We want a toy crab for the toy chains and aquarium gift shops, for children of six and up. It runs sideways, left and right, from a round infrared remote, and the same remote charges it. Plan on 100,000 sets a year. It should look like a living swimming crab: toothed shell, feelers, eyes that light up, claws a child can pose, six walking legs that scuttle as it moves, and the two paddles behind. Nobody looking down at it should see how it gets along. It doesn't have to steer. Besides left and right we want the eyes on and off and a short demonstration run. Three children should be able to play in one room.

With its limbs spread, the crab has to stay within 185 x 120 x 45 mm. The remote gets 85 mm across and 35 mm thick, and the whole set with cells should stay under 200 g. It's for smooth indoor floors. I want at least 0.2 m/s, 20 minutes of running on a charge, and a recharge within 40 minutes. The remote runs on ordinary AA cells (IEC R6, up to 14.5 x 50.5 mm). The crab should obey from any side, with the child sitting on the floor 3 m away.

Children will grab it by a leg, so every leg has to take 3 N across its tip. If somebody holds the crab or a leg while it runs, nothing may get hot. The AA compartment must need a tool to open, and opening it mustn't leave a loose screw lying about. If a claw snaps, a parent should be able to fit a new one at home with a screwdriver.

The designer's answer:

**What the floor and the child ask for**

The crab will weigh about 42 g. With half of that on a driven axle and a friction of 1, 14 mm wheels slip at 0.21 N x 7 mm = 1.5 mNm. That is all the traction there is to pay for. The hard load is the child's: 3 N at the end of a leg 55 to 65 mm long.

**Wheels that travel, legs that act**

Legs that really walk would need lift as well as swing, and would have to carry the body. Hidden wheels do the travelling better. Since the crab only goes left and right, both axles lie front to back, 30 mm apart, and one motor is enough.

Loose legs dragged by the floor would be simplest. But they point along the line of travel, so dragging hardly swings them. They are driven instead.

**Thirty-seven to one in a shallow hull**

A 6 x 14 mm coreless motor runs free at 23,500 rpm on 2.4 V. With pack, fuse and shunt in series it stalls at 0.5 A and 0.47 mNm. Two stages of 9 to 30 teeth give 11 to 1, and a free speed of 1.6 m/s, far too wild for a small toy. Three stages give 37 to 1 and 0.47 m/s. At 60% efficiency the axle stalls at 0.47 x 37 x 0.6 = 10 mNm.

The need is 1.5 mNm of traction plus about 1 N x 1.6 mm for shaking the legs, so 3.1 mNm. That takes 0.15 A, 30% of the stall current, and leaves 70% of the free speed: 0.33 m/s.

The gears have module 0.3. The 9-tooth pinions are shifted outward against undercut. Seats stand 5.80 mm apart for pitch centres of 5.85, because running play pushes the gears apart. The pinion and axle gear are acetal and the compound gears PA6, so the first and last meshes pair unlike plastics. The compound gears turn on 1 mm steel pins. The axles are headed steel with a 1.8 mm collar, 1.5 mm journals and 1.2 mm ends, so every pressed part has its own stop.

**Six legs from one eccentric**

An eccentric on the drive axle moves an acetal frame 1.6 mm each way along X. Each leg turns on a 2 mm post, and a pin on its tail runs in a slot of the frame. The front pins stand fore or aft of their posts; the others lie inboard, in slanted slots. So the front legs swing about 26 degrees forward while the other four swing about 20 degrees back. Left mirrors right, which keeps the body from twisting. The price is six different leg moulds.

**When a child holds a leg**

The drive gives way until the eccentric reaches dead centre; there the frame is solid. The highest load falls on the left rear leg, whose lever from post to slot shrinks to 5.3 mm, so its pin sees 3 N x 65 / 5.3 = 37 N. Bending at the root of the 3.2 mm pin is 37 x 2.5 / 3.4 = 27 MPa. The leg itself is weakest at its last knee, 20 mm from the tip, where 3 N x 20 mm over about 1.5 mm³ gives 40 MPa. The frame's thinner fork prong takes 26 N at 5.3 mm, about 47 MPa in acetal.

The posts decide the structure. A free 2 mm post loaded halfway along its 5 mm would see 38 x 2.5 / 0.785 = 120 MPa, and ABS would break. A retainer plate on each side therefore catches the tips. Held at both ends, a post sees about 30 MPa, and nearly 50 with the 0.07 mm of play in the plate's holes, where ABS yields at about 45.

**Claws that stay where they are put**

Each claw swings at its root and tips at its wrist. A plain screw through the joint would loosen with use. Here a shoulder screw is tightened on the end of a spigot, and a wave washer presses the moving part with 7 N. With a friction of 0.3 on two faces at 2.4 mm, that holds 10 mNm; a pincer and knuckle of about 3 g at 25 mm need under 1. Lugs end both swings. The root screw is reached from below, so the whole claw comes off with one screw.

**Skins and moulds**

At 100,000 a year every plastic piece is injection moulded. ABS serves for shells, limbs and covers: it polishes well and takes tapping screws. The shell parts at its rim, z = 21 mm, into belly and carapace. The belly carries the drive, the limbs and the electrics, and is cored from below for the limbs' rooms. One slide forms the carapace's eye and feeler seats. Eyes and infrared window are PC, feelers PA6, tyres moulded rubber. The cell contacts are stamped from spring steel.

**Power, light and sight**

The crab carries two small NiMH cells, 80 mAh and 7 g. A mean of 240 mA gives 20 minutes at best. Charging at 0.2 A takes 24 minutes plus a 4.5 minute top-up. Two AA cells in the remote give 3.2 V at best, and the charger needs 3.3 V, so the remote has three.

The infrared receiver stands in a black window at the rear, where it spoils the face least. With the lens down at 30.5 mm, the shell would rise 3 mm above it within 5.2 mm and hide a remote straight in front below about 30 degrees. A seated child 3 m away holds it at about 9. So a stepped spacer lifts the lens to 36.5 mm, level with the crown, and the window shows above the back, up to 39.5 mm. If the crab falls on its back the window lands first, and only glue holds it against that push, so a drop has to be tested.

**A round remote around three square-set cells**

Three cells side by side need about 52 x 44 mm, which fits a 70 mm drum and leaves a segment at one edge for the charge lead and plug. Two rockers on four keys give the four commands. A three-way switch sets the channel. The battery door has two tabs and a necked M2 screw, which a nylon washer keeps on the door. The lead's cover snaps on, since no cell lies behind it.

**Leads, assembly and service**

No wire crosses a moving joint. The crab's leads end in five keyed plugs, no two alike, on top of the board.

Legs and retainers go on from below. Motor, gears, axles, switch, socket and leg frame drop in from above, and one screwed cover closes all the bearings. Paddles, battery, board and lamps follow, then the carapace on four screws from below, then claws and feelers. The motor and eye lamps are glued in, so they are not meant for repair.

**Check against the brief**

- Crab size: met. About 167 x 111 x 39.5 mm with limbs at their widest, of 185 x 120 x 45.
- Remote size: met. 73.7 mm of 85 across the nail tab, 31.7 mm of 35 thick with a rocker tipped.
- Mass: met on estimate, 42 + 58 + 69 = 169 g of 200; to be weighed.
- Speed: 0.33 m/s calculated; to be tested near the end of a charge.
- Running time, 20 minutes: missed on paper; to be tested after a change. It has no reserve over the 240 mA budget, and at that current the cells give less than their rated 80 mAh. The budget must shrink or the pack grow.
- Recharge: 29 minutes before losses; to be tested.
- Obeys from any side: to be tested. The lens is level with the crown, 19 mm ahead of it, so the line to a remote at 9 degrees clears the crown by 19 x 0.16 = 3 mm, and no other part of the shell stands higher. But the lens faces straight up, so its range at 9 degrees has to be tested on every side.
- 3 N at a leg tip: missed on paper; to be tested after a change. Posts, last knees and fork are the weak spots: the posts must become thicker or steel, the knees thicker.
- Held while running: to be tested, on a low battery too. The controller cuts the motor after 0.5 s above 0.3 A, twice the running current. At 2.0 V the stall current is only 0.42 A, too near a limit of 0.4 A; a stalled motor still draws 0.3 A at 0.3 / 0.5 x 2.4 V = 1.44 V. Whether brisk starts trip the limit has to be tested as well. Just below it, a half-held motor makes 0.3² x 3.7 = 0.33 W of heat without a cut; its temperature must be worked out.
- Three players: to be tested. The remote has three channels, but they share one 38 kHz carrier, and the crab has no channel switch, so its controller keeps the channel of the first command it hears after switch-on. Another child's key pressed at that moment would claim the crab, so the others have to wait until its own child has pressed. The buyer has yet to be asked about that, and the channels need different repeat intervals, so that codes sent together get through.
- Commands: met, one key each for left, right, eyes and demonstration.
- Hidden drive: met. Wheels and leg linkage lie under the shell.
- Living look: met in the parts asked for: toothed rim, feelers, lit eyes, posable claws, six driven legs, two paddles.
- AA cells: met. The bay is 44.2 mm wide, 51.4 mm long and 14.9 mm deep for three cells of 14.5 x 50.5 mm.
- AA compartment: met, captive screw.
- Claw replacement: met, one screw.
- Smooth floors: not shown. The gear sumps clear the floor by only 1 mm, and the middle and rear feet end only 0.3 to 0.4 mm above it, so the legs' play, up to 65 x 0.15 / 4.5 = 2.2 mm at the foot, lets them drag. Those feet must end higher than that. Carpet will stop it.

Three wear points remain: the acetal eccentric runs in an acetal fork, the middle gear mesh is PA6 on PA6, and the ABS legs turn on ABS posts. All three depend on grease, and a life test has to show whether one of each pair needs another plastic.

design.py (build123d, millimetres) builds the pieces and their assembly, and ends with product, the parts list, where each made piece names the folder of its shop programs. Its other words: bodies: what moves as one, the first standing still; joins: how the copies of a body hold; joints: a tree, each at 0 in the pose drawn; stops: copies that meet at the end of a range; loops: pins that close a linkage; couples: gears, screws, belts and cables; rolls: how it runs on the floor; cables: drawn only; order: each copy with the way it comes from, and how far; show: about six seconds of the product at work; along: threaded on before the wire is fixed; beside: lies by the product; bends: pressed aside as the other moves; yearly: how many are made in a year; spec: the ratings, loads, sizes and flows of such a product; drives: what moves each axis; tolerances: datums, sizes and fits that matter, by piece. Part 1 of 3:

FILE: design.py
import math
from collections import namedtuple

from build123d import *

# X runs along the leg span and the travel, the eyes look toward -Y, and left is -X.

SIDES = LEFT, RIGHT = -1, 1
CUT = Mode.SUBTRACT
WALL = 1.2
DRAFT = 0.7
PLAY, FIT, LEAD_IN = 0.25, 0.15, 0.4  # a moulded piece's clearance, that of the legs' linkage, and the chamfer of a peg
SCREW_D, SCREW_HEAD_D, SCREW_HEAD_H, SCREW_PITCH = 1.7, 3.2, 1.4, 0.75
PILOT_D, CLEAR_D, BOSS_D, WELL_D = 1.35, 1.9, 3.6, 3.7
SCREW_L, PILOT_DEPTH = 5, 4.8

# Carapace. Half outlines run from the middle of the front to the middle of the back.
RIM_Z = 21
RIM = [(0, -30.3), (7, -30.1), (13, -29.2), (19, -27.6), (24, -25.2), (29.5, -21.6), (34.7, -16.7), (38.4, -10.5), (40.5, -4), (41.4, 2.3),
       (37.7, 6.5), (31.9, 11.9), (25.6, 17.7), (20.4, 22.5), (15.5, 25.6), (8.5, 27.1), (0, 27.4)]
# Contours: height, half width, front, back, share of an ellipse.
DOME = [(21, 41.4, -30.3, 27.4, 0), (22.6, 41, -30.1, 27.2, 0), (24.3, 39, -29.2, 26.4, 0.05), (26.3, 35.4, -27.2, 25, 0.15), (28.8, 30.8, -24.2, 22.5, 0.3),
        (31.3, 25.4, -20.4, 18.8, 0.5), (33.5, 19.3, -15.8, 14.1, 0.7), (35.2, 12.8, -10.9, 9, 0.9), (36.2, 6.5, -6, 4.1, 1), (36.5, 1.5, -2.2, 0.2, 1)]
DOME_ROOM = [(21, 37.6, -27.3, 24.4, 0), (22.4, 36.4, -27, 24.2, 0.03), (23.9, 34.8, -26.3, 23.8, 0.1), (25.6, 32.9, -25.2, 23.2, 0.18), (27.9, 29.6, -23.2, 21.3, 0.3),
             (30.2, 24.7, -19.8, 18.1, 0.5), (32.3, 18.9, -15.4, 13.7, 0.7), (34, 12.6, -10.7, 8.8, 0.9), (35, 6.4, -5.9, 4, 1), (35.3, 1.5, -2.2, 0.2, 1)]
LIP_INSET, LIP_H = 2.1, 1.1
FLANK_NOTCHES, FLANK_FIRST, FLANK_LAST = 8, 0.138, 0.272  # shares of the way round the rim
FLANK_NOTCH = [(20.9, 0.7), (21.9, 0.75), (22.3, 2), (29, 5.8)]  # height, how far in it reaches
BROW_NOTCHES, BROW_PITCH = 5, 3.7
BROW_NOTCH = [(20.9, 0.5), (21.9, 0.55), (22.3, 1.4), (29, 3)]
NOTCH_ANGLE = 80
HEM, HEM_X = [(21, 0.4), (22.6, 0.35), (23.4, 0.05), (23.8, -0.6)], 19  # the raised back edge: height, how far it stands out; its half length
FURROWS, FURROW_D = [((3.4, 4.6), (8, -3.4)), ((3.2, 6), (5, 14)), ((-3.6, 5.3), (3.6, 5.3))], 2.4  # the H on the back
EYE_X, EYE_Y, EYE_Z = 18.9, -29.7, 25.2
EYE_D, EYE_NECK_D, EYE_PEG_D, EYE_CORE_D = 4.8, 4.2, 3.2, 1.2
EYE_NECK_L, EYE_L = 4.2, 5.9  # behind the middle of the bead
LIGHT_HOLE_D, LIGHT_HOLE_DROP, LIGHT_HOLE_L = 2.2, 0.5, 4  # from the eye's seat to its lamp, under the shell's skin
ORBIT_AT, ORBIT_D, ORBIT_SLOPE, ORBIT_TURN = (18.6, -26.5, 25.5), 9.2, 52, 18
ORBIT_DISH_D, ORBIT_DISH_DEPTH = 6.4, 0.9
FEELER_X, FEELER_Y, FEELER_Z, FEELER_DROOP = 10.2, -29.6, 22.8, 12
FEELER_D, FEELER_PLUG_D, FEELER_PLUG_L = 0.8, 1.1, 1.6
FEELER_PATH = [(0, 0), (1.6, -1.9), (8, -3.6), (16, -3.2)]
WINDOW_Y, WINDOW_W, WINDOW_L, WINDOW_SEAT_Z = 19.3, 6.6, 4.8, 26.2
WINDOW_TOP_Z, WINDOW_SLOPE, WINDOW_WALL, WINDOW_DOME_D = 37.9, 35, 1.05, 4.4

# Belly
KEEL_Z, BAND_Z, BELLY_INSET = 2.5, 19.6, 0.8
FLOOR_Z = KEEL_Z + WALL
KEEL = [(0, -14.8), (5, -14.8), (10, -14.5), (14.5, -14.1), (18.5, -13.7), (22, -13), (24.5, -10.2), (26, -6), (26.8, -2), (27, 2.3),
        (26.8, 6.5), (25.8, 11.2), (22.4, 16), (18.2, 19.7), (13.4, 21.8), (7.2, 22.7), (0, 22.9)]
BOWL = [(19.6, 0), (17, 0.16), (14, 0.34), (11, 0.51), (7.8, 0.69), (4.8, 0.86), (2.5, 1)]  # height, share of the keel's outline
MOUTH_Y = -20
MOUTH = [(21, 15, 10), (18.5, 14.4, 9.8), (16, 12.6, 9.5), (13.5, 9.4, 8.8), (11.5, 5, 7.4)]  # height, half width, reach
MOUTH_RIBS, MOUTH_RIB_PITCH, MOUTH_BEADS = 9, 2.4, (1.2, 1.6, 2)  # each rib is three beads of these diameters
BODY_SCREWS = [(side * x, y) for side in SIDES for x, y in ((10, -21.5), (35, 0.3))]
BODY_SCREW_Z, BODY_BOSS_Z, BODY_PILOT_Z = 17, 18.3, 22.8
LAMP_Y = -15.4  # the front of the eye lamps' flanges

# Walking legs: their segments, as rows of x, y, z, half width, half height.
LEG_Z, LEG_EYE_D, LEG_EYE_H, POST_D, TAIL_W, TAIL_PIN_D = 8.5, 4.6, 4.5, 2, 3.4, 3.2
JOINT_LIP = 0.2  # each segment ends in a lip round the next
LEGS = {
    "front": [
        [(26.4, 5.3, 8.5, 1.9, 2.15), (31, 5.1, 8.3, 1.9, 2.2), (34.5, 4.8, 8.3, 1.8, 2.4)],
        [(39.5, 4, 11.4, 1.9, 3.6), (44.5, 2.9, 15.7, 1.8, 3.2), (49, 1.9, 19, 1.6, 2.1)],
        [(52, 1.3, 19.4, 1.7, 2.2), (55.5, 0.7, 19.5, 1.7, 2.3), (58.5, 0.1, 19.3, 1.4, 1.9)],
        [(60.5, -0.3, 19.2, 1.7, 2.2), (66.5, -1.5, 18.8, 1.6, 2), (72.5, -2.7, 18.3, 1.2, 1.4)],
        [(75, -2.7, 15.9, 1.3, 2.2), (79, -2.4, 10.7, 1.1, 2), (82.5, -2, 5.5, 0.5, 0.7)]],
    "middle": [
        [(25.7, 12.6, 8.5, 1.9, 2), (29, 12.6, 8.4, 1.9, 2.15), (32, 12.7, 9.7, 1.8, 2.9)],
        [(36, 12.8, 13.5, 1.9, 3.7), (40.5, 12.4, 18, 1.8, 3.3), (44.3, 11.9, 21.2, 1.6, 2.1)],
        [(47, 11.9, 21.3, 1.7, 2.3), (50, 11.9, 20.9, 1.7, 2.4), (53, 11.9, 20.3, 1.4, 2)],
        [(55, 11.9, 19.9, 1.7, 2.3), (61, 11.9, 18.7, 1.6, 2.1), (67.4, 12, 17.2, 1.2, 1.5)],
        [(70.5, 12.5, 13.9, 1.3, 2.3), (75.5, 13.4, 7.6, 1.1, 2.1), (80.3, 14.3, 1.1, 0.5, 0.7)]],
    "rear": [
        [(20, 18.6, 8.5, 1.9, 2), (23, 18.8, 8.5, 1.9, 2.15), (27.5, 19.4, 10.8, 1.8, 2.7)],
        [(34, 20.4, 14.8, 1.9, 3.4), (41, 21.3, 18.8, 1.8, 3.1), (45.7, 22, 21.3, 1.7, 2.2)],
        [(48.5, 22.9, 21.3, 1.8, 2.4), (52, 24.1, 20.8, 1.8, 2.7), (55, 25.1, 20.3, 1.5, 2.3)],
        [(57, 25.8, 20, 1.8, 2.7), (64.5, 28.2, 19, 1.7, 2.4), (71.9, 30.7, 18.1, 1.2, 1.5)],
        [(74.5, 32.2, 14.5, 1.4, 2.7), (78.5, 34.5, 7.5, 1.2, 2.5), (81.8, 36.5, 1.1, 0.5, 0.8)]],
}
Link = namedtuple("Link", "post pin slot")
LINKS = {
    ("front", LEFT): Link((26.4, 5.4), (27.8, -1.8), 90),
    ("middle", LEFT): Link((24.7, 12.7), (16.6, 13.7), 42),
    ("rear", LEFT): Link((19, 18.6), (9, 18.8), 44),
    ("front", RIGHT): Link((26.4, -2.6), (26, 4.4), 90),
    ("middle", RIGHT): Link((24.7, 12.7), (16.6, 13.7), 42),
    ("rear", RIGHT): Link((19, 18.6), (9, 18.8), 49),
}
SHELF_Z = LEG_Z + LEG_EYE_H / 2 + PLAY
RETAINER_Z = LEG_Z - LEG_EYE_H / 2 - PLAY
LEG_POCKET = [(23.2, -8.9), (26.5, -8.9), (29, -6.2), (44, -6.2), (44, 30), (6.5, 30), (6.5, 15.4), (10.4, 12.4), (10.4, 10.2), (11.2, 9.4), (23.2, 9.4)]
RETAINER_SCREWS = [(25.3, -6.9), (12.6, 12.4)]
RETAINER = [(23.5, -8.6), (26.4, -8.6), (28.6, -6), (28.6, 7), (26.9, 13.4), (19.8, 21), (7.3, 21), (7.3, 15.6), (10.8, 12.6), (10.8, 10), (23.5, 10)]

# Swimming paddles lie in one tilted plane. Each segment has a direction and rows of x, y, half width, half thickness.
PADDLE_POST, PADDLE_Z, PADDLE_EYE_H, PADDLE_TILT = (15, 19.2), 18.1, 3.2, (-0.13, 0.17)
PADDLE_NOTCH_W, PADDLE_WAY, PADDLE_SWING = 5.6, 35, (-8, 8)
PADDLE = [
    (40, [(15.9, 20, 1.7, 1.45), (18.8, 22.2, 1.9, 1.5), (21.8, 23.8, 2.7, 1.8), (24, 25.1, 2.9, 1.9)]),
    (40, [(24, 25.1, 2.4, 1.4), (25.6, 26.1, 3.1, 1.9), (28.4, 28.1, 3.4, 2.1), (31.2, 30.5, 2.6, 1.7), (32.4, 31.6, 1, 0.7)]),
    (90, [(31.1, 29.4, 1, 0.7), (31.3, 31.6, 2.3, 1.5), (31.1, 35.4, 2.7, 1.9), (30.4, 39, 2.2, 1.5), (30.1, 40.3, 0.9, 0.6)]),
    (180, [(30.4, 36.4, 1.2, 0.8), (27.6, 36.5, 3.6, 1.3), (23.6, 37.4, 5.4, 1.6), (19.4, 38.5, 5.8, 1.6), (16, 39.6, 4.4, 0.9)]),
    (180, [(16, 39.6, 4.4, 0.9), (13.6, 39.9, 4.9, 1.1), (10, 40.1, 5.1, 1.1), (6.4, 40.1, 4.5, 1), (3.8, 40, 2.8, 0.8), (2.7, 39.9, 1, 0.5)]),
    (180, [(29.6, 36.3, 0.5, 0.6), (27.6, 36.5, 0.9, 1.7), (23.6, 37.4, 0.9, 1.9), (20, 38.3, 0.4, 1.2)])]  # midrib

# Claws. Each arm swings on an upright boss, and its pincer tips about the arm's length.
CLAW_ROOT, CLAW_Z, ARM_HEADING = (25, -17.4), 13, -5
CLAW_IN, CLAW_OUT, WRIST_UP, WRIST_DOWN = -32, 28, -20, 15  # the outer stop keeps the elbow out of the front leg's sweep
CLAW_POSE, WRIST_POSE = {LEFT: -3, RIGHT: 3.5}, {LEFT: -17, RIGHT: 10.5}
CLAW_POCKET, CLAW_ROOF_Z = [(46, -34), (46, -4.4), (36, -4.4), (29, -7.9), (23.6, -12.7), (20.7, -15.6), (20.7, -34)], 18.5
ARM_EYE_D, ARM_EYE_H, SPIGOT_D, WASHER_HEAD_D = 7, 5, 3.6, 6
LUG_ANGLE, LUG_H, WRIST_LUG_ANGLE, WRIST_LUG_H = 60, 1.6, 90, 2.8  # two stop lugs in each joint
ARM = [(2.3, 2.3), (4.4, 2.7), (6.4, 3.8), (8.6, 4.8), (11.6, 5.2), (15, 4.9)]  # along it, radius
WRIST_X, WRIST_WEB, WRIST_WELL_D, WRIST_GROOVE = ARM[-1][0], 3, 6.4, (1.9, 3.7, 3)  # groove: inner and outer radius, depth
# In both joints the screw's shoulder is tightened on the spigot's end, so the joint can't undo it. The wave washer that is captive on it gives 7 N and 10 mNm of friction
WAVE_D, WAVE_BORE, WAVE_H, SHOULDER_L = 6, 3.4, 0.4, 1  # as fitted
WRIST_SPIGOT_L, CLAW_SCREW_Z = WRIST_WEB + WAVE_H - SHOULDER_L, CLAW_Z - ARM_EYE_H / 2 - WAVE_H + SHOULDER_L
ELBOW_X, ELBOW_D = 17.5, 11
ELBOW_CAP_D, ELBOW_CAP_SEAT = 7.2, 2.7  # the cap over the wrist's screw, and its seat beyond the elbow's middle
PINCER_BEND, PINCER_RISE, PINCER_LEAN = 124, 4, 54
PINCER_BOW = [(-8, 0), (1, 0), (6, 2.4), (12, 3.8), (19, 3.5), (26, 2.7), (33, 1.9), (40, 1), (50, -0.4)]  # along it, outward
# Rows: along it, up, half depth, half thickness.
KNUCKLE = [(1.4, 0, 2.2, 2), (3.6, 0, 4.2, 3.3), (7, 0.1, 5.7, 4.3), (11, 0.3, 6.4, 4.8), (14.2, 0.5, 6.2, 4.6), (15.9, 0.4, 5.3, 3.9)]
PALM = [(16.3, -0.2, 5.3, 3.7), (18.4, -0.5, 6, 4), (22, -0.4, 6.7, 4.3), (27, -0.2, 7.3, 4.1), (30.4, -0.4, 7, 3.3), (32.8, -0.9, 5.2, 1.7)]
THUMB = [(27, -4, 2.6, 1.9), (32, -4.2, 3.2, 2.2), (37, -4.7, 2.6, 2), (41.5, -4.5, 1.8, 1.5), (45, -3.8, 1, 0.9), (46.8, -3.3, 0.5, 0.5)]
FINGER = [(28, 3.9, 2, 1.7), (32, 4.1, 2.7, 2.2), (37, 4.5, 2.3, 2), (42, 4.4, 1.7, 1.5), (46, 3.7, 1, 0.9), (47.8, 3.2, 0.5, 0.5)]
FINGER_COLLAR, FINGER_RIDGE = [(29.4, 4, 1.8, 1.6), (31.2, 4.1, 3.1, 2.7), (32.4, 4.1, 3.1, 2.6)], (0.7, 0.3)  # ridge: half width, height
CROTCH_AT, CROTCH_D = (32.8, 0.1), 2.4
TENON = [(PALM[0][0], 0, 3.4, 1.9), (19.2, 0, 3.3, 1.8), (19.6, 0, 2.6, 1.2)]
KNUCKLE_CORE, KNUCKLE_CORE_Z = [(7.4, 1.6), (10, 2.7), (13.8, 2.6)], 5.4  # along it, half width; the ceiling
PALM_CORE = [(21, -0.4, 4.2, 2.5), (24, -0.3, 4.7, 2.7), (27, -0.2, 4.9, 2.5), (29.6, -0.4, 4.2, 1.7)]
PINCER_TEETH, PINCER_TOOTH_X, PINCER_TOOTH_PITCH, PINCER_TOOTH_D = 5, 34.4, 1.9, 1.5
SPURS = [((26, -6.2), (28.8, -9.4)), ((27.6, 5.8), (29.4, 8.4))]  # root, tip
KNUCKLE_SPUR, KNUCKLE_SPUR_L = (7.2, -5), 2.6  # points straight down, along the pull
KNUCKLE_WARTS, PALM_WARTS = [(12.6, 4.2), (11.5, -3.6)], [(28.6, 3.6), (29.4, 1), (29.6, -1.4)]
SPUR_D, WART_D = 2.4, 2.6
ELBOW_HORN, ELBOW_CLEFT = (4.6, 6.8), (2.2, 7, 1.1, 3.9)  # horn: foot, tip; cleft: toward the knuckle, length, width, floor

# Drive: a 6 x 14 coreless motor, three spur stages of 9 to 30 teeth (37 to 1), and 14 mm wheels
WHEEL_D, WHEEL_W, WHEEL_EDGE, RIM_D, HUB_D, WEB = 14, 3, 0.3, 11, 3.8, 1.4
AXLE_X, AXLE_Z, AXLE_D, AXLE_SEAT_D = 15, WHEEL_D / 2, 1.5, 1.6
AXLE_COLLAR_D, AXLE_END_D, AXLE_CONE = 1.8, 1.2, 0.15  # gear and eccentric stop on the collar, the wheels on the steps of the ends
PRESS_STRAIN = 0.02  # of the acetal hubs on the axles' knurls
PINION_BORE, PINION_BORE_BAND = 0.76, 0.03  # the motor's shaft is smooth, so the pinion is tight on it at both ends of this band
TYRE_STRETCH, RIM_RIDGE = 0.3, 0.3
GATE_WELL_D, GATE_WELL_DEPTH, GEAR_GATE, WHEEL_GATE = 1.5, 0.5, (2.2, 0), (3.1, 0)  # wells keep the gates' stubs under the running faces
WHEEL_YS = (-12.1, 5.2)  # their front faces
MODULE, PINION_TEETH, GEAR_TEETH, SHIFT, DEDENDUM, BACKLASH, PRESSURE_ANGLE = 0.3, 9, 30, 0.4, 1.35, 0.03, 20
PITCH_CENTRES = MODULE * (PINION_TEETH + GEAR_TEETH) / 2
CENTRES = PITCH_CENTRES - 0.05  # of the seats; the teeth push the gears apart through their play, which leaves a contact ratio of 1.15 or more
GEAR_W, PINION_W, AXLE_GEAR_W, GEAR_STEP, END_FLOAT = 1.4, 2.2, 1.8, 1.8, 0.15
GEAR_Z, PIN_D, PIN_L, GEAR_BORE = 9, 1, 8, 1.08
SECOND_X = AXLE_X - math.sqrt(CENTRES**2 - (GEAR_Z - AXLE_Z) ** 2)
FIRST_X = SECOND_X - CENTRES
MOTOR_X = FIRST_X - CENTRES
BEARING_YS, BEARING_WS = (WHEEL_YS[0] + WHEEL_W + 0.2, WHEEL_YS[1] - 0.2 - WALL), (1.8, WALL)  # front faces and widths of the axles' pedestals
GEARBOX_Y = BEARING_YS[0] + BEARING_WS[0]
SECOND_Y = GEARBOX_Y + END_FLOAT + PINION_W + GEAR_W  # back faces of the compound gears
FIRST_Y = SECOND_Y + GEAR_STEP
MOTOR_Y = FIRST_Y + END_FLOAT
MOTOR_D, MOTOR_L, SHAFT_D, SHAFT_L, MOTOR_SADDLE_Y = 6, 14, 0.8, 3, 8.6
PIN_SEAT_Y, PIN_SEAT_L = BEARING_YS[0] + 0.5, PIN_L + 0.3  # takes the longest pin of ISO 2338, and leaves the shortest 0.75 in each wall
THROW, ECCENTRIC_D, ECCENTRIC_W, ECCENTRIC_Y, ECCENTRIC_ANGLE = 1.6, 6.6, 2.6, 0.6, 150
FRAME_LAG = THROW * math.sin(math.radians(ECCENTRIC_ANGLE))  # the frame stands this far left of the middle of its stroke
AXLE_GEAR_Y = GEARBOX_Y + PLAY
AXLE_SEATS = [(WHEEL_YS[0], WHEEL_W), (AXLE_GEAR_Y, AXLE_GEAR_W), (ECCENTRIC_Y, ECCENTRIC_W), (WHEEL_YS[1], WHEEL_W)]  # knurled: front, length
SUMP_D, SUMP_WALL = 10.2, 0.9
FRAME_Z, FRAME_T, FRAME_BAR = SHELF_Z + WALL + 0.1, 2, (0.55, 3.4)  # the bar crosses the motor and carries the fork
FORK, FORK_TIP_Z, FORK_TIP_T = {LEFT: (2.8, FRAME_BAR[0]), RIGHT: (2.2, -0.3)}, 4.9, 1.5  # each prong's thickness at the root, and its front
FRAME = [(16, FRAME_BAR[0]), (16, -5.1), (30, -5.1), (30, 4.3), (26.9, 9.2), (23, 13.9), (17, 19.5), (13, 21.9), (9, 22.9)]
FRAME_OPENING = [(21.6, FRAME_BAR[1]), (21.6, 8.6), (12.4, 8.6), (12.4, 13), (5.4, 13), (3.4, 17), (-5, 17), (-8.6, 13), (-12.4, 13), (-12.4, 8.6), (-21.6, 8.6), (-21.6, FRAME_BAR[1])]
GUIDE_POSTS, GUIDE_D = [(side * 20.6, -2.5) for side in SIDES], 2.6
COVER_Z = WHEEL_D + 0.5
COVER_TOP = COVER_Z + WALL
COVER = [(17.8, -13.6), (17.8, -9), (26, -1.5), (26, 11), (16, 21.2)]
COVER_SCREWS = [(0, -11.2), *((side * 8.6, 10.9) for side in SIDES)]

# Electrics of the crab
BATTERY_D, BATTERY_L, BATTERY_Y, BATTERY_Z = 10.5, 30, -9, 22.5  # two 1/3 AAA cells and a thermistor in a sleeve, with all three leads at one end
SADDLE_X, SADDLE_W, SADDLE_GAP = 7, 9.2, 2.6  # the cover's and the carapace's saddles shut the pack in, each ending this far from its axis
SWITCH_AT, SWITCH_SIZE, SWITCH_KNOB, SWITCH_STEP, SWITCH_PIN_L, PIN_PITCH = (-10, -2.4), (8.6, 3.7, 3.5), 1.5, 2, 2.5, 2.54
SOCKET_AT, SOCKET_W, SOCKET_H, SOCKET_NOSE_D, JACK_D = (4.2, 5.9), 5, 6, 4, 2.5  # 2.5 x 0.7 DC jack
SOCKET_TAGS, MOTOR_TAG_X = [(1.4, side * 1.2) for side in SIDES], 1.5
NEST_H = 2.5
BOARD, BOARD_T, BOARD_Z = [(19, -2), (19, 11), (9.5, 21.5)], 0.8, 21
BOARD_SCREWS = [(side * 10, 3) for side in SIDES]
RECEIVER_SIZE, RECEIVER_LENS_D, RECEIVER_LENS_Z, RECEIVER_SPACER = (4, 2.2), 2, 36.5, (5.6, 2.6, 3)  # its lens stands in the window's dome
RECEIVER_LEGS = [(k * 2, WINDOW_Y) for k in (-1, 0, 1)]
WIRE_D, WIRE_HOLE_D = 0.7, 0.8
Series = namedtuple("Series", "name pitch width height hole")
PICOBLADE, ZH = Series("Molex PicoBlade", 1.25, 3.2, 4.2, 0.5), Series("JST ZH", 1.5, 3.5, 4.5, 0.7)
PLUG_PROUD, MOTOR_LEADS_Y = 1.3, 14.9
# Keyed connectors, no two alike: series, ways, place, direction of the row.
CONNECTORS = {
    "Motor": (PICOBLADE, 2, (-16.2, 7.4), 90),
    "Switch": (PICOBLADE, 3, (-16.2, 1.8), 90),
    "Eye": (PICOBLADE, 4, (0, 0.6), 0),
    "Battery": (ZH, 3, (16, 1.8), 90),
    "Socket": (ZH, 2, (16, 7.6), 90),
}
COVER_WINDOWS = [((MOTOR_X, MOTOR_LEADS_Y), 5.6, 4.2), ((SWITCH_AT[0] - 1.1, SWITCH_AT[1]), 4, 6.2), ((SOCKET_AT[0] + 1.5, SOCKET_AT[1]), 3.9, 5)]  # their plugs pass through

# Remote: Z points out of its face, Y is up.
REMOTE_AT, REMOTE_YAW, REMOTE_ROLL = (95.6, -6.2), -30, 3.5
REMOTE_R, SEAM_R, BEAD_R, BEAD_H, REMOTE_EDGE = 35, 35.4, 36.2, 1.5, 0.8
SEAM_Z, BACK_Z, REMOTE_WALL = -9, -29, 1.5
REMOTE_SCREWS = [(x * 13, y * 28) for x in SIDES for y in SIDES]
ROCKERS = [(-19.4, -0.6, 90), (14.5, -0.6, 0)]  # x, y, direction
ROCKER_L, ROCKER_W, ROCKER_END_W, ROCKER_CROWN, ROCKER_END_Z, ROCKER_TIP = 22, 7.4, 5.6, 2.4, 1.3, 6
BEZEL_W, BEZEL_DEPTH, ROCKER_BEVEL = 1.2, 0.4, 1.2
PCB_Z, PCB_T, PCB_BOX, PCB_CORNER = -5.6, 1.6, (-27, -14, 27, 20), 5  # its top
PCB_SCREWS = [(-7, -8), (17, 11)]
TRUNNION_D, TRUNNION_L, KEY_PITCH, KEY_D, KEY_H = 3, 11.4, 12.4, 6, 3
PIVOT_Z = PCB_Z + TRUNNION_D / 2 + 0.1
ROCKER_FOOT, ROCKER_WEB = PCB_Z + KEY_H - 0.1 - PIVOT_Z, ROCKER_W - 0.1  # its underside over the pivot, and the width of the web between them
LAMPS, LAMP_Z, LAMP_HOLE_D = [(side * 5.3, 15.8) for side in SIDES], -4.8, 3.2
CHANNEL_Y, CHANNEL_SLOT, CHANNEL_SIZE, CHANNEL_PROUD = 9.6, (7.4, 3.2), (10.6, 4, 3.6), 0.8
EMITTER_Z, EMITTER_R, EMITTER_D = -14, 28.6, 5  # 5 mm LED
CELL_D, CELL_L, CELL_PITCH, CELL_Z = 14.3, 50.3, 14.6, -20  # IEC R6 (AA)
BAY_X, BAY_Y, BAY_R, BAY_Z, BAY_WALL = 25.7, 22.2, 33.5, -12.6, 1.3
CELL_STOP_X, CELL_STOP_BESIDE, CELL_STOP_W = 24.6, 3.4, 1.5  # a rib beside each plus pole takes the cell's shoulder in a fall, and spares the leaf
CONTACT_X, CONTACT_T, CONTACT_W, CONTACT_H, LEAF_W, LEAF_L, LEAF_R = 28, 0.25, 7, 14.8, 4, 7.6, 1
TAG_W, TAG_L = 2, 3.4
CONTACT_BARB = [(0, 1), (0.35, 2.4), (0.35, 3.6), (0, 4)]  # out from the plate's edge, up from its foot
DOOR_Z, DOOR_SCREW, DOOR_TAB_X, DOOR_TAB_W = BACK_Z + REMOTE_WALL, (0, 27), 8, 4
DOOR_THREAD, DOOR_NECK, DOOR_HEAD, DOOR_WASHER = (2, 3), (1.4, 5), (3.5, 1.3), (3.4, 0.4)  # diameter, length
DOOR_HEAD_Z, DOOR_BOSS_D, INSERT_D, INSERT_L = DOOR_Z + 0.1, 6, 3, 4
INSERT_Z = DOOR_HEAD_Z + DOOR_NECK[1] - 0.2
LEAD_Y, LATCH_X, LATCH_W, LATCH_BARB, LATCH_BACK, LATCH_GUSSET, NAIL_TAB = -(BAY_Y + BAY_WALL), 18, 4.6, 0.7, 60, 6, -47
COVER_KEY_Y, COVER_KEY, COVER_KEY_L = -32.8, (4, 1.3), 4  # the peg that enters first and keeps the latches engaged
PLUG_AT, PLUG_D, PLUG_GRIP_L, PLUG_TIP_L = (-9, LEAD_Y - 2.5, -21), 5, 13, 8
LEAD_HOLE, LEAD_HOLE_D, LEAD_STOP = (7, -29.8), 1.8, (2.8, 2.5)  # the sleeve crimped on the lead behind its hole: diameter, length
LEAD_FOLD_X, LEAD_FOLD_Z, LEAD_BEND = 10.5, -15.6, 2.4  # how the lead lies in its pocket
REMOTE_WAYS, REMOTE_HEADER_AT = 6, (6, -6.6)  # the pins of the right-angle header behind the board


# Features that the pieces share

def closed(half):
    """A whole outline from its right half."""
    return [*half, *((-x, y) for x, y in reversed(half) if x)]


def handed(points, side):
    """Plan points of the right side, on that side."""
    return [(side * x, y) for x, y in points][::side]


def inset(points, by):
    """An anticlockwise outline moved inward."""
    moved = []
    for a, b, c in zip([points[-1], *points], points, [*points[1:], points[0]]):
        n, m = (Vector(p[1] - q[1], q[0] - p[0]).normalized() for p, q in ((a, b), (b, c)))
        way = (n + m) * (by / (1 + n.dot(m)))
        moved.append((b[0] + way.X, b[1] + way.Y))
    return moved


def between(rows, x):
    """The row of a table at x."""
    a, b = next(((a, b) for a, b in zip(rows, rows[1:]) if x <= b[0]), rows[-2:])
    return [p + (q - p) * (x - a[0]) / (b[0] - a[0]) for p, q in zip(a, b)]


def polar(r, angle):
    return r * math.cos(math.radians(angle)), r * math.sin(math.radians(angle))


def loop(points):
    """A smooth closed section through points."""
    return Wire([Edge.make_spline([Vector(p) for p in points], periodic=True, parameters=list(range(len(points) + 1)))])


def contour(points, z):
    return loop([(x, y, z) for x, y in points])


def oval(centre, across, up):
    """An elliptic section from two half axes, with its seam below."""
    return loop([Vector(centre) + Vector(across) * s - Vector(up) * c for c, s in (polar(1, a) for a in range(0, 360, 30))])


def skin(sections, mode=Mode.ADD, ruled=False):
    add(Solid.make_loft(sections, ruled), mode=mode)


def limb(rows, mode=Mode.ADD):
    """A limb along X, lofted through rows of x, y, z, half width, half height."""
    skin([oval((x, y, z), (0, w, 0), (0, 0, h)) for x, y, z, w, h in rows], mode)


def drafted(z0, z1):
    return abs(z1 - z0) * math.tan(math.radians(DRAFT))


def faceted(sections, mode=Mode.ADD):
    """A flat-sided body through outlines whose edges are parallel."""
    sides = [(a[k - 1], a[k], b[k], b[k - 1]) for a, b in zip(sections, sections[1:]) for k in range(len(a))]
    add(Solid(Shell([Face(Wire.make_polygon(corners)) for corners in (sections[0], *sides, sections[-1])])).fix(), mode=mode)


def prism(points, z0, z1, mode=Mode.ADD):
    """An outline at z0 that narrows by the draft toward z1."""
    faceted([[(x, y, z) for x, y in outline] for outline, z in ((points, z0), (inset(points, drafted(z0, z1)), z1))], mode)


def rib(x0, x1, y0, y1, z0, z1, mode=Mode.ADD):
    prism([(x0, y0), (x1, y0), (x1, y1), (x0, y1)], z0, z1, mode)


def pad(at, w, l, z0, z1, mode=Mode.ADD):
    rib(at[0] - w / 2, at[0] + w / 2, at[1] - l / 2, at[1] + l / 2, z0, z1, mode)


def post(places, d, z0, z1, mode=Mode.ADD):
    """Round posts or cored holes of diameter d at z0 that narrow by the draft toward z1."""
    add([Solid.make_cone(d / 2, d / 2 - drafted(z0, z1), abs(z1 - z0), Plane((x, y, z0), z_dir=(0, 0, z1 - z0))) for x, y in places], mode=mode)


def pins(places, d, z0, z1, mode=Mode.ADD):
    """Parallel pins or holes along Z."""
    add([Solid.make_cylinder(d / 2, z1 - z0, Plane((x, y, z0))) for x, y in places], mode=mode)


def pegs(places, d, z0, z1, lead=LEAD_IN):
    """Drafted pegs that stand on z0 and end in a lead-in; they have the diameter d 2 mm from their root."""
    length, root = abs(z1 - z0), d / 2 + drafted(0, 2)
    tip = root - drafted(lead, length)
    for x, y in places:
        turned([(0, 0), (root, 0), (tip, length - lead), (tip - lead, length), (0, length)], on=Plane((x, y, z0), z_dir=(0, 0, z1 - z0)))


def rod(a, b, d, mode=Mode.ADD):
    add(Solid.make_cylinder(d / 2, (Vector(b) - Vector(a)).length, Plane(a, z_dir=Vector(b) - Vector(a))), mode=mode)


def slab(x0, x1, y0, y1, z0, z1, mode=Mode.ADD):
    add(Solid.make_box(x1 - x0, y1 - y0, z1 - z0, Plane((x0, y0, z0))), mode=mode)


def ball(at, d, seam, mode=Mode.ADD):
    """A ball whose seam is turned away, toward seam."""
    add(Solid.make_sphere(d / 2, Plane(at, x_dir=seam, z_dir=Plane((0, 0, 0), z_dir=seam).x_dir)), mode=mode)


def thorn(root, tip, root_d, tip_d):
    way = tip - root
    add(Solid.make_cone(root_d / 2, tip_d / 2, way.length, Plane(root, x_dir=way.cross(way.cross(Vector(0, 0, 1))), z_dir=way)))


def turned(profile, mode=Mode.ADD, on=Plane.XY):
    """A body revolved about a plane's normal from points of radius and height."""
    add(on * Solid.revolve(Face(Wire.make_polygon([(r, 0, z) for r, z in profile])), 360, Axis.Z), mode=mode)


def sector(on, r0, r1, middle, angle, height, mode=Mode.ADD):
    """A piece of a ring that stands on a plane: a stop lug, or the room that one runs in."""
    section = Face(Wire.make_polygon([(r0, 0, 0), (r1, 0, 0), (r1, 0, height), (r0, 0, height)]))
    add(on * Solid.revolve(section.rotate(Axis.Z, middle - angle / 2), angle, Axis.Z), mode=mode)


def slots(places, length, width, z0, z1, mode=CUT):
    """Round-ended slots at x, y, direction."""
    with BuildSketch(Plane.XY.offset(z0), mode=Mode.PRIVATE) as outline:
        for x, y, direction in places:
            with Locations((x, y)):
                SlotOverall(length, width, rotation=direction)
    extrude(outline.sketch, z1 - z0, mode=mode)


def track(a, b, width, z0, z1, mode=CUT, beyond=0):
    """A round-ended slot or bar whose centre line runs from a to b."""
    (x0, y0), (x1, y1) = a, b
    slots([((x0 + x1) / 2, (y0 + y1) / 2, math.degrees(math.atan2(y1 - y0, x1 - x0)))], math.dist(a, b) + width + 2 * beyond, width, z0, z1, mode)


def battery_room(mode):
    rod((-BATTERY_L / 2, BATTERY_Y, BATTERY_Z), (BATTERY_L / 2, BATTERY_Y, BATTERY_Z), BATTERY_D + 0.1, mode)


def row(at, direction, count, pitch):
    return [(at[0] + x, at[1] + y) for x, y in (polar((k - (count - 1) / 2) * pitch, direction) for k in range(count))]


def connector_pins(name):
    series, ways, at, direction = CONNECTORS[name]
    return row(at, direction, ways, series.pitch)


# The legs' linkage

STROKE = (FRAME_LAG - THROW, FRAME_LAG + THROW)


def leg_turn(name, side, travel):
    """How far a leg turns about Z, in degrees, when the frame has moved by travel."""
    link = LINKS[name, side]
    x, y = side * (link.pin[0] - link.post[0]), link.pin[1] - link.post[1]
    angle = math.atan2(y, x) - math.radians(link.slot - 90)
    moved = math.acos(math.cos(angle) + travel * math.sin(math.radians(link.slot)) / math.hypot(x, y))
    return math.copysign(1, math.sin(angle)) * math.degrees(moved - math.acos(math.cos(angle)))


def tail_pin(name, side, travel=0):
    """Where a leg's pin stands when the frame has moved by travel."""
    post_at, pin_at = (Vector(side * x, y) for x, y in LINKS[name, side][:2])
    at = post_at + (pin_at - post_at).rotate(Axis.Z, leg_turn(name, side, travel))
    return at.X, at.Y


# Shell

def dome_contour(z, half, front, back, roundness):
    points = []
    for x, y in closed(RIM):
        u, v = x / DOME[0][1], (2 * y - DOME[0][2] - DOME[0][3]) / (DOME[0][3] - DOME[0][2])
        k = 1 + roundness * (1 / math.hypot(u, v) - 1)
        points.append((u * k * half, (front + back + v * k * (back - front)) / 2))
    return points


def notch(share, rows):
    """The V-shaped gap between two teeth of the rim."""
    rim = contour(closed(RIM), 0)
    at, along = rim.position_at(share), rim.tangent_at(share)
    inward, spread = Vector(0, 0, 1).cross(along), math.tan(math.radians(NOTCH_ANGLE / 2))
    faceted([[at + Vector(0, 0, z) + offset for offset in (inward * reach, *(along * (side * (reach + 0.3) * spread) - inward * 0.3 for side in SIDES))] for z, reach in rows], CUT)


def orbit(side):
    """The raised, dished socket round an eye."""
    at = Vector(side * ORBIT_AT[0], *ORBIT_AT[1:])
    across = Vector(*polar(1, side * ORBIT_TURN), 0)
    back = Vector(0, 0, 1).cross(across)
    up = back * math.cos(math.radians(ORBIT_SLOPE)) + Vector(0, 0, math.sin(math.radians(ORBIT_SLOPE)))
    out, r = across.cross(up), ORBIT_D / 2
    foot = oval(Vector(at.X, at.Y, RIM_Z) + back * 1.6, across * (r + 1.3), back * (r + 0.4))
    skin([foot, oval(at - Vector(0, 0, 0.7), across * r, up * r), oval(at, across * (r - 0.7), up * (r - 0.7))], ruled=True)
    dish = (ORBIT_DISH_D**2 / 4 + ORBIT_DISH_DEPTH**2) / (2 * ORBIT_DISH_DEPTH)
    ball(at + out * (dish - ORBIT_DISH_DEPTH), 2 * dish, out, CUT)


def window_hole(mode):
    pad((0, WINDOW_Y), WINDOW_W + 0.2, WINDOW_L + 0.2, WINDOW_SEAT_Z, DOME[-1][0], mode)


def face_holes(mode, ahead=6):
    """The seats of the eyes and feelers, which a slide forms."""
    floor = EYE_L + 0.15
    for side in SIDES:
        turned([(0, -ahead), (EYE_NECK_D / 2 + 0.05, -ahead), (EYE_NECK_D / 2 + 0.05, EYE_NECK_L), (EYE_PEG_D / 2 + 0.05, EYE_NECK_L), (EYE_PEG_D / 2 + 0.05, floor), (0, floor)],
               mode, Plane((side * EYE_X, EYE_Y, EYE_Z), z_dir=(0, 1, 0)))
        rod(*((side * EYE_X, EYE_Y + y, EYE_Z - LIGHT_HOLE_DROP) for y in (EYE_L, EYE_L + LIGHT_HOLE_L)), LIGHT_HOLE_D, mode)
        rod((side * FEELER_X, EYE_Y - ahead, FEELER_Z), (side * FEELER_X, FEELER_Y + FEELER_PLUG_L, FEELER_Z), FEELER_PLUG_D + 0.15, mode)


def make_carapace():
    lip_z, opening = RIM_Z - LIP_H, dome_contour(*DOME_ROOM[0])
    with BuildPart() as saddles:  # over the battery
        for side in SIDES:
            pad((side * SADDLE_X, BATTERY_Y), WALL, SADDLE_W, DOME[-1][0], BATTERY_Z + SADDLE_GAP)
        battery_room(CUT)
    with BuildPart() as room:
        skin([contour(dome_contour(*row), row[0]) for row in DOME_ROOM])
        pad((0, WINDOW_Y), WINDOW_W + 2.3, WINDOW_L + 2.3, DOME[-1][0], WINDOW_SEAT_Z, CUT)  # frame of the infrared window
        post(BODY_SCREWS, BOSS_D + 0.3, DOME[-1][0], BODY_BOSS_Z, CUT)
        add(saddles.part, mode=CUT)
        for side in SIDES:  # keepers over the paddles' posts
            pad((side * PADDLE_POST[0], PADDLE_POST[1] + 3), WALL, 10, DOME[-1][0], lip_z, CUT)
    with BuildPart() as hem:
        skin([contour(inset(closed(RIM), -out), z) for z, out in HEM])
        slab(-HEM_X, HEM_X, 0, 2 * RIM[-1][1], RIM_Z, DOME[-1][0], Mode.INTERSECT)
    with BuildPart() as carapace:
        skin([contour(dome_contour(*row), row[0]) for row in DOME])
        back = carapace.part
        for ends in [handed(line, side) for line in FURROWS[:2] for side in SIDES] + FURROWS[2:]:
            a, b = (back.find_intersection_points(Axis((x, y, 2 * RIM_Z), (0, 0, -1)))[0] for x, y in ends)
            rod(*(at + out * (FURROW_D / 2 - 0.06) for at, out in (a, b)), FURROW_D, CUT)
        flank = [FLANK_FIRST + (FLANK_LAST - FLANK_FIRST) * k / (FLANK_NOTCHES - 1) for k in range(FLANK_NOTCHES)]
        for side in SIDES:
            for share in flank:
                notch(side * share % 1, FLANK_NOTCH)
        pitch = BROW_PITCH / contour(closed(RIM), 0).length
        for k in range(BROW_NOTCHES):
            notch((k - BROW_NOTCHES // 2) * pitch % 1, BROW_NOTCH)
        add(hem.part)
        for side in SIDES:
            orbit(side)
        add(room.part, mode=CUT)
        with BuildPart(mode=Mode.PRIVATE) as lip:
            skin([contour(inset(closed(RIM), LIP_INSET), z) for z in (lip_z, RIM_Z)])
            skin([contour(opening, z) for z in (lip_z, RIM_Z)], CUT)
        add(lip.part)
        post(BODY_SCREWS, BOSS_D + 0.3 - 2 * drafted(DOME[-1][0], RIM_Z), RIM_Z, BODY_BOSS_Z)
        for side in SIDES:
            pad((side * PADDLE_POST[0], PADDLE_POST[1]), WALL - 0.4, 3, RIM_Z, lip_z + 0.1)
        post(BODY_SCREWS, PILOT_D, BODY_BOSS_Z, BODY_PILOT_Z, CUT)
        window_hole(CUT)
        face_holes(CUT)
    return carapace.part


def make_eye():
    """Along +Z from the middle of the bead into the shell. Its stalk carries the lamp's light."""
    with BuildPart() as eye:
        Sphere(EYE_D / 2)
        post([(0, 0)], EYE_NECK_D + 0.1, 0, EYE_NECK_L)
        pins([(0, 0)], EYE_PEG_D, EYE_NECK_L, EYE_L)
        post([(0, 0)], EYE_CORE_D, EYE_L, 0, CUT)
    return eye.part


def make_feeler():
    with BuildPart() as feeler:
        with BuildLine():
            path = Spline(*FEELER_PATH, tangents=((0, -1), (1, 0.2)))
        with BuildSketch(Plane.XZ):
            Circle(FEELER_D / 2)
        sweep(path=path)
        rod((0, 0, 0), (0, FEELER_PLUG_L, 0), FEELER_PLUG_D)
    return feeler.part


def make_window():
    """The black infrared window; z = 0 is where its flange bears in the carapace."""
    top = Plane((0, 0, WINDOW_TOP_Z - WINDOW_SEAT_Z), x_dir=(1, 0, 0), z_dir=(0, *polar(1, 90 - WINDOW_SLOPE)))
    lens = (0, 0, RECEIVER_LENS_Z - WINDOW_SEAT_Z)
    with BuildPart() as hollow:  # the receiver's room
        pad((0, 0), WINDOW_W - 2 * WINDOW_WALL, WINDOW_L - 2 * WINDOW_WALL, -1, 14)
        split(bisect_by=top.offset(-WINDOW_WALL), keep=Keep.BOTTOM)
        with BuildSketch(Plane.XZ):
            SlotCenterToCenter(2 * lens[2], WINDOW_DOME_D - 2 * WINDOW_WALL, rotation=90)
            split(bisect_by=Plane.YZ)
        revolve(axis=Axis.Z)
    with BuildPart() as window:
        pad((0, 0), WINDOW_W, WINDOW_L, 0, 14)
        split(bisect_by=top, keep=Keep.BOTTOM)
        ball(lens, WINDOW_DOME_D, -top.z_dir)
        pad((0, 0), WINDOW_W + 2, WINDOW_L + 0.8, 0, -1)
        add(hollow.part, mode=CUT)
    return window.part


def bowl_contour(share):
    return [(x + (u - x) * share, y + (v - y) * share) for (x, y), (u, v) in zip(inset(closed(RIM), BELLY_INSET), closed(KEEL))]


def mouth(wall):
    skin([oval((0, MOUTH_Y, z + wall * (z < RIM_Z)), (half - wall, 0, 0), (0, wall - reach, 0)) for z, half, reach in MOUTH])


def bearing_walls(z, lap, mode):
    """The walls that hold axles, gear pins and motor, from z to the shafts' level. The belly has the lower halves and the cover the upper."""
    end = AXLE_X - 3
    for side in SIDES:
        for y, width in zip(BEARING_YS, BEARING_WS):
            pad((side * AXLE_X, y + width / 2), 6.8 - 2 * lap, width, z, AXLE_Z, mode)
    rib(FIRST_X - 2, end + lap, BEARING_YS[0], GEARBOX_Y, z, GEAR_Z, mode)
    rib(FIRST_X - 2, FIRST_X + 2, GEARBOX_Y - WALL / 2, FIRST_Y - GEAR_W - PINION_W - END_FLOAT, z, GEAR_Z, mode)
    rib(MOTOR_X - 4.8, end, MOTOR_Y, MOTOR_Y + WALL, z, GEAR_Z, mode)
    rib(end - 1.6, end, SECOND_Y + END_FLOAT, MOTOR_Y + WALL / 2, z, GEAR_Z, mode)
    rib(MOTOR_X - 4.8, MOTOR_X - 2.2, MOTOR_Y - 1, MOTOR_Y + WALL / 2, z, GEAR_Z, mode)
    pad((MOTOR_X, MOTOR_SADDLE_Y + WALL / 2), MOTOR_D + 2.6, WALL, z, GEAR_Z, mode)


def bearing_seats():
    for side in SIDES:
        rod((side * AXLE_X, WHEEL_YS[0], AXLE_Z), (side * AXLE_X, WHEEL_YS[1], AXLE_Z), AXLE_SEAT_D, CUT)
    for x in (FIRST_X, SECOND_X):
        rod((x, PIN_SEAT_Y, GEAR_Z), (x, PIN_SEAT_Y + PIN_SEAT_L, GEAR_Z), PIN_D + 0.04, CUT)
    rod((MOTOR_X, MOTOR_Y, GEAR_Z), (MOTOR_X, MOTOR_Y + MOTOR_L, GEAR_Z), MOTOR_D + 0.1, CUT)


def paddle_notches(mode):
    for side in SIDES:
        x, y = PADDLE_POST
        (ax, ay), (bx, by) = polar(1, PADDLE_WAY), polar(PADDLE_NOTCH_W / 2, PADDLE_WAY + 90)
        corners = [(x + ax * s + bx * t, y + ay * s + by * t) for s, t in ((0.5, -1), (9, -1), (9, 1), (0.5, 1))]
        prism(handed(corners, side), RIM_Z, PADDLE_Z - PADDLE_EYE_H / 2 - PLAY, mode)


def belly_openings(mode):
    """The ways through the belly for the wheels, the switch's knob, the charge socket, the legs' tail pins and the shell screws."""
    x, y = SWITCH_AT
    slab(x - 1.1, x + 1.1, y - 2.2, y + 2.2, KEEL_Z, FLOOR_Z, mode)
    pins([SOCKET_AT], SOCKET_NOSE_D + 0.2, KEEL_Z, FLOOR_Z, mode)
    pins(BODY_SCREWS, CLEAR_D, BODY_SCREW_Z, BODY_BOSS_Z, mode)
    for side in SIDES:
        for y, (before, behind) in zip(WHEEL_YS, ((0.3, 0.2), (0.2, 0.3))):
            slab(side * AXLE_X - 6.6, side * AXLE_X + 6.6, y - before, y + WHEEL_W + behind, KEEL_Z, FLOOR_Z + 1, mode)
    for name, side in LINKS:
        track(*(tail_pin(name, side, travel) for travel in STROKE), TAIL_PIN_D + 0.7, SHELF_Z, SHELF_Z + WALL, mode)

def make_belly():
    claw_roots = [(side * CLAW_ROOT[0], CLAW_ROOT[1]) for side in SIDES]
    eye_top, holder = CLAW_Z + ARM_EYE_H / 2, (6.2, 2)
    sumps = [(AXLE_GEAR_Y - 0.2, AXLE_GEAR_Y + AXLE_GEAR_W + 0.4), (ECCENTRIC_Y - PLAY, ECCENTRIC_Y + ECCENTRIC_W + PLAY)]  # under the axle gear and the eccentric
    with BuildPart() as fittings:  # the walls, bosses and nests that stand inside
        for side in SIDES:
            prism(inset(handed(LEG_POCKET, side), -1), 0, SHELF_Z + WALL)
            prism(inset(handed(CLAW_POCKET, side), -WALL - 0.2), 0, CLAW_ROOF_Z + WALL)
            pad((side * EYE_X, LAMP_Y - 1), *holder, KEEL_Z, EYE_Z)
        post(BODY_SCREWS, WELL_D + 2.4, KEEL_Z, BODY_BOSS_Z)
        post(COVER_SCREWS, BOSS_D + 0.3, KEEL_Z, COVER_Z)
        rib(-WALL / 2, WALL / 2, RIM[0][1], COVER_SCREWS[0][1], KEEL_Z, MOUTH[3][0])
        post(GUIDE_POSTS, BOSS_D, KEEL_Z, SHELF_Z + WALL)
        for side, (x, y) in zip(SIDES, GUIDE_POSTS):  # webs from the guides' bosses to the leg pockets' walls
            pad((x + side * 1.2, y), 2.4, 2.8, KEEL_Z, SHELF_Z + WALL)
        pegs(GUIDE_POSTS, GUIDE_D, SHELF_Z + WALL, COVER_TOP + LEAD_IN)
        bearing_walls(KEEL_Z, 0, Mode.ADD)
        rib(FIRST_X - 1.4, SECOND_X + 0.7, MOTOR_Y + WALL / 2, PIN_SEAT_Y + PIN_SEAT_L + 0.45, KEEL_Z, GEAR_Z)
        pad((MOTOR_X, MOTOR_Y + MOTOR_L + 0.6), 3, WALL, KEEL_Z, GEAR_Z - 1.4)
        bearing_seats()
        for at, w, l in ((SWITCH_AT, SWITCH_SIZE[1], SWITCH_SIZE[0]), (SOCKET_AT, SOCKET_W, SOCKET_W)):
            pad(at, w + 2.3, l + 2.3, KEEL_Z, FLOOR_Z + NEST_H)
            pad(at, w + 0.2, l + 0.2, FLOOR_Z + NEST_H, FLOOR_Z, CUT)
        post(COVER_SCREWS, PILOT_D, COVER_Z, COVER_Z - PILOT_DEPTH, CUT)
        post(claw_roots, ARM_EYE_D - 2 * WALL, RIM_Z, eye_top + LUG_H + WALL, CUT)
    with BuildPart() as room:
        skin([contour(inset(bowl_contour(share), 1.1), z + (z < BAND_Z) * (0.7 if share < 1 else WALL)) for z, share in BOWL])
        skin([contour(inset(bowl_contour(0), 1.1), z) for z in (BAND_Z, RIM_Z)])
        mouth(WALL)
        add(fittings.part, mode=CUT)
    with BuildPart() as pockets:  # cored from below: the limbs' rooms and the screws' wells
        for side in SIDES:
            prism(handed(LEG_POCKET, side), 0, SHELF_Z)
            prism(handed(CLAW_POCKET, side), 0, CLAW_ROOF_Z)
        post(BODY_SCREWS, WELL_D + 0.3, KEEL_Z, BODY_SCREW_Z)
    with BuildPart() as openings:
        for y0, y1 in sumps:
            rod((AXLE_X, y0, AXLE_Z), (AXLE_X, y1, AXLE_Z), SUMP_D)
        belly_openings(Mode.ADD)
        paddle_notches(Mode.ADD)
    with BuildPart() as ribs:
        for k in range(MOUTH_RIBS):
            x = (k - MOUTH_RIBS // 2) * MOUTH_RIB_PITCH
            y = MOUTH_Y - MOUTH[1][2] * math.sqrt(1 - (x / MOUTH[1][1]) ** 2) + 0.6
            foot = MOUTH[3][0] + (x / 5) ** 2
            step, profile = (BAND_Z - foot) / len(MOUTH_BEADS), [(0, foot)]
            for n, d in enumerate(MOUTH_BEADS):
                profile += [(d / 2 - 0.03, foot + n * step + 0.4), (d / 2, foot + (n + 1) * step)]
            turned([*profile, (MOUTH_BEADS[-1] / 2 + 0.02, RIM_Z), (0, RIM_Z)], on=Plane((x, y, 0)))
    with BuildPart() as posts:  # the pivots of legs and claws, and the tops of the eye lamps' ribs
        for side, root in zip(SIDES, claw_roots):
            pegs(handed([LINKS[name, side].post for name in LEGS], side), POST_D, SHELF_Z, RETAINER_Z - WALL)
            post(handed(RETAINER_SCREWS, side), BOSS_D, SHELF_Z, RETAINER_Z)
            post(handed(RETAINER_SCREWS, side), PILOT_D, RETAINER_Z, RETAINER_Z + PILOT_DEPTH, CUT)
            post([root], ARM_EYE_D, CLAW_ROOF_Z, eye_top)
            pegs([root], SPIGOT_D, eye_top, CLAW_SCREW_Z, 0.3)
            post([root], PILOT_D, CLAW_SCREW_Z, eye_top + 1.2, CUT)
            post([root], ARM_EYE_D - 2 * WALL, RIM_Z, eye_top + LUG_H + WALL, CUT)
            middle = side * (ARM_HEADING + (CLAW_IN + CLAW_OUT) / 2)
            for across in (-90, 90):  # the tracks whose shoulders end the claw's swing
                sector(Plane((*root, eye_top)), SPIGOT_D / 2 + PLAY, ARM_EYE_D / 2 + 0.1, middle + across, LUG_ANGLE + CLAW_OUT - CLAW_IN, LUG_H + 0.2, CUT)
            pad((side * EYE_X, LAMP_Y - 1), *(size - 2 * drafted(KEEL_Z, RIM_Z) for size in holder), RIM_Z, EYE_Z)
            rod((side * EYE_X, LAMP_Y + 1, EYE_Z), (side * EYE_X, LAMP_Y - 3, EYE_Z), 3.1, CUT)  # for a 3 mm LED
    with BuildPart() as belly:
        skin([contour(bowl_contour(share), z) for z, share in BOWL])
        skin([contour(bowl_contour(0), z) for z in (BAND_Z, RIM_Z)])
        mouth(0)
        add(ribs.part)
        for y0, y1 in sumps:
            rod((AXLE_X, y0 - WALL, AXLE_Z), (AXLE_X, y1 + WALL, AXLE_Z), SUMP_D + 2 * SUMP_WALL)
        add(room.part, mode=CUT)
        add(pockets.part, mode=CUT)
        add(openings.part, mode=CUT)
        add(posts.part)
    return belly.part


# Limbs

def leg_rows(name, side):
    """The segments about the leg's post; each begins with the last row of the one before."""
    x0, y0 = LINKS[name, side].post
    parts = [[(x - x0, y - y0, z - LEG_Z, w, h) for x, y, z, w, h in rows] for rows in LEGS[name]]
    return [parts[0], *([before[-1], *rows] for before, rows in zip(parts, parts[1:]))]


def walking_leg(name, side):
    link, half = LINKS[name, side], LEG_EYE_H / 2
    pin = (link.pin[0] - link.post[0], link.pin[1] - link.post[1])
    with BuildPart() as part:
        *segments, foot = leg_rows(name, side)
        for *rows, (x, y, z, w, h) in segments:
            limb([*rows, (x, y, z, w + JOINT_LIP, h + JOINT_LIP)])
        limb(foot)
        pins([(0, 0)], LEG_EYE_D, -half, half)
        track((0, 0), pin, TAIL_W, -half, half, Mode.ADD)
        pegs([pin], TAIL_PIN_D, half, FRAME_Z + FRAME_T - 0.1 - LEG_Z)
        pins([(0, 0)], POST_D + FIT, -half, half, CUT)
        if side == LEFT:
            mirror(about=Plane.YZ, mode=Mode.REPLACE)
    return part.part


def make_front_leg_left():
    return walking_leg("front", LEFT)


def make_front_leg_right():
    return walking_leg("front", RIGHT)


def make_middle_leg_left():
    return walking_leg("middle", LEFT)


def make_middle_leg_right():
    return walking_leg("middle", RIGHT)


def make_rear_leg_left():
    return walking_leg("rear", LEFT)


def make_rear_leg_right():
    return walking_leg("rear", RIGHT)


def on_paddle(x, y):
    return Vector(x, y, PADDLE_TILT[0] * x + PADDLE_TILT[1] * y)


def paddle(side):
    with BuildPart() as part:
        pins([(0, 0)], LEG_EYE_D, -PADDLE_EYE_H / 2, PADDLE_EYE_H / 2)
        for direction, rows in PADDLE:
            skin([oval(on_paddle(x - PADDLE_POST[0], y - PADDLE_POST[1]), on_paddle(*polar(w, direction + 90)), (0, 0, h)) for x, y, w, h in rows])
        pins([(0, 0)], POST_D + PLAY, -PADDLE_EYE_H, PADDLE_EYE_H, CUT)
        if side == LEFT:
            mirror(about=Plane.YZ, mode=Mode.REPLACE)
    return part.part


def make_paddle_left():
    return paddle(LEFT)


def make_paddle_right():
    return paddle(RIGHT)


WRIST_FACE = Plane((WRIST_X, 0, 0), x_dir=(0, 0, 1), z_dir=(-1, 0, 0))  # looks into the arm; its X is up


def make_claw_arm():
    half = ARM_EYE_H / 2
    inner, outer, depth = WRIST_GROOVE
    with BuildPart() as arm:
        with BuildSketch(Plane.XZ):
            with BuildLine():
                Spline(*((x, -r) for x, r in ARM))
                Polyline((ARM[0][0], -ARM[0][1]), (ARM[0][0], 0), (WRIST_X, 0), (WRIST_X, -ARM[-1][1]))
            make_face()
        revolve(axis=Axis.X)
        pins([(0, 0)], ARM_EYE_D, -half, half)
        pins([(0, 0)], SPIGOT_D + 0.2, -half, half, CUT)
        prism([(4.9, -0.7), (7.4, -2.4), (10.6, -2.4), (10.6, 2.4), (7.4, 2.4), (4.9, 0.7)], -6, 1.8, CUT)  # cored from below
        turned([(0, 0), (SPIGOT_D / 2, 0), (SPIGOT_D / 2, 0.3 - WRIST_SPIGOT_L), (SPIGOT_D / 2 - 0.3, -WRIST_SPIGOT_L), (0, -WRIST_SPIGOT_L)], on=WRIST_FACE)
        for at in (0, 180):  # lugs that meet the belly's shoulders, and grooves for the knuckle's lugs
            sector(Plane.XY.offset(half), SPIGOT_D / 2 + 0.4, ARM_EYE_D / 2, at + 90, LUG_ANGLE, LUG_H)
            sector(WRIST_FACE, inner, outer, at, WRIST_LUG_ANGLE + WRIST_DOWN - WRIST_UP, depth, CUT)
        rod((WRIST_X + WRIST_SPIGOT_L, 0, 0), (WRIST_X - depth - 0.2, 0, 0), PILOT_D, CUT)
    return arm.part


def pincer_on_arm(side):
    """Where a pincer lies in its arm's frame, with the wrist level."""
    return Pos(ELBOW_X, 0, 0) * Rot(0, 0, -side * PINCER_BEND) * Rot(0, -PINCER_RISE, 0) * Rot(-side * PINCER_LEAN, 0, 0)


def bow(x):
    return between(PINCER_BOW, x)[1]


def bowed(rows):
    return [(x, y, bow(x), w, h) for x, y, w, h in rows]


def warts(rows, places):
    for x, y in places:
        _, middle, w, h = between(rows, x)
        ball((x, y, bow(x) + h * math.sqrt(1 - ((y - middle) / w) ** 2) - 0.8), WART_D, (0, 0, -1))


def tenon(play=0):
    """The sections of the oval tenon that a pincer is glued on."""
    return [oval((x, y, bow(PALM[0][0])), (0, w + play, 0), (0, 0, h + play)) for x, y, w, h in TENON]


def wrist_side(mode):
    """What the slide from the arm's side forms in a knuckle: room for the arm and the bore for its spigot."""
    room, socket = max(r for x, r in ARM) + PLAY, SPIGOT_D / 2 + 0.1
    turned([(0, 30), (room + drafted(0, 30), 30), (room, 0), (socket, 0), (socket, -WRIST_WEB), (0, -WRIST_WEB)], mode, WRIST_FACE)


def screw_side(mode):
    """What the slide from the elbow's side forms in a knuckle: the well of the wrist's washer and screw, and the seat of its cap."""
    well, cap, seat = WRIST_WELL_D / 2, ELBOW_CAP_D / 2, WRIST_X - ELBOW_X - ELBOW_CAP_SEAT
    turned([(0, -WRIST_WEB), (well, -WRIST_WEB), (well, seat), (cap, seat), (cap + drafted(0, 30), -30), (0, -30)], mode, WRIST_FACE)
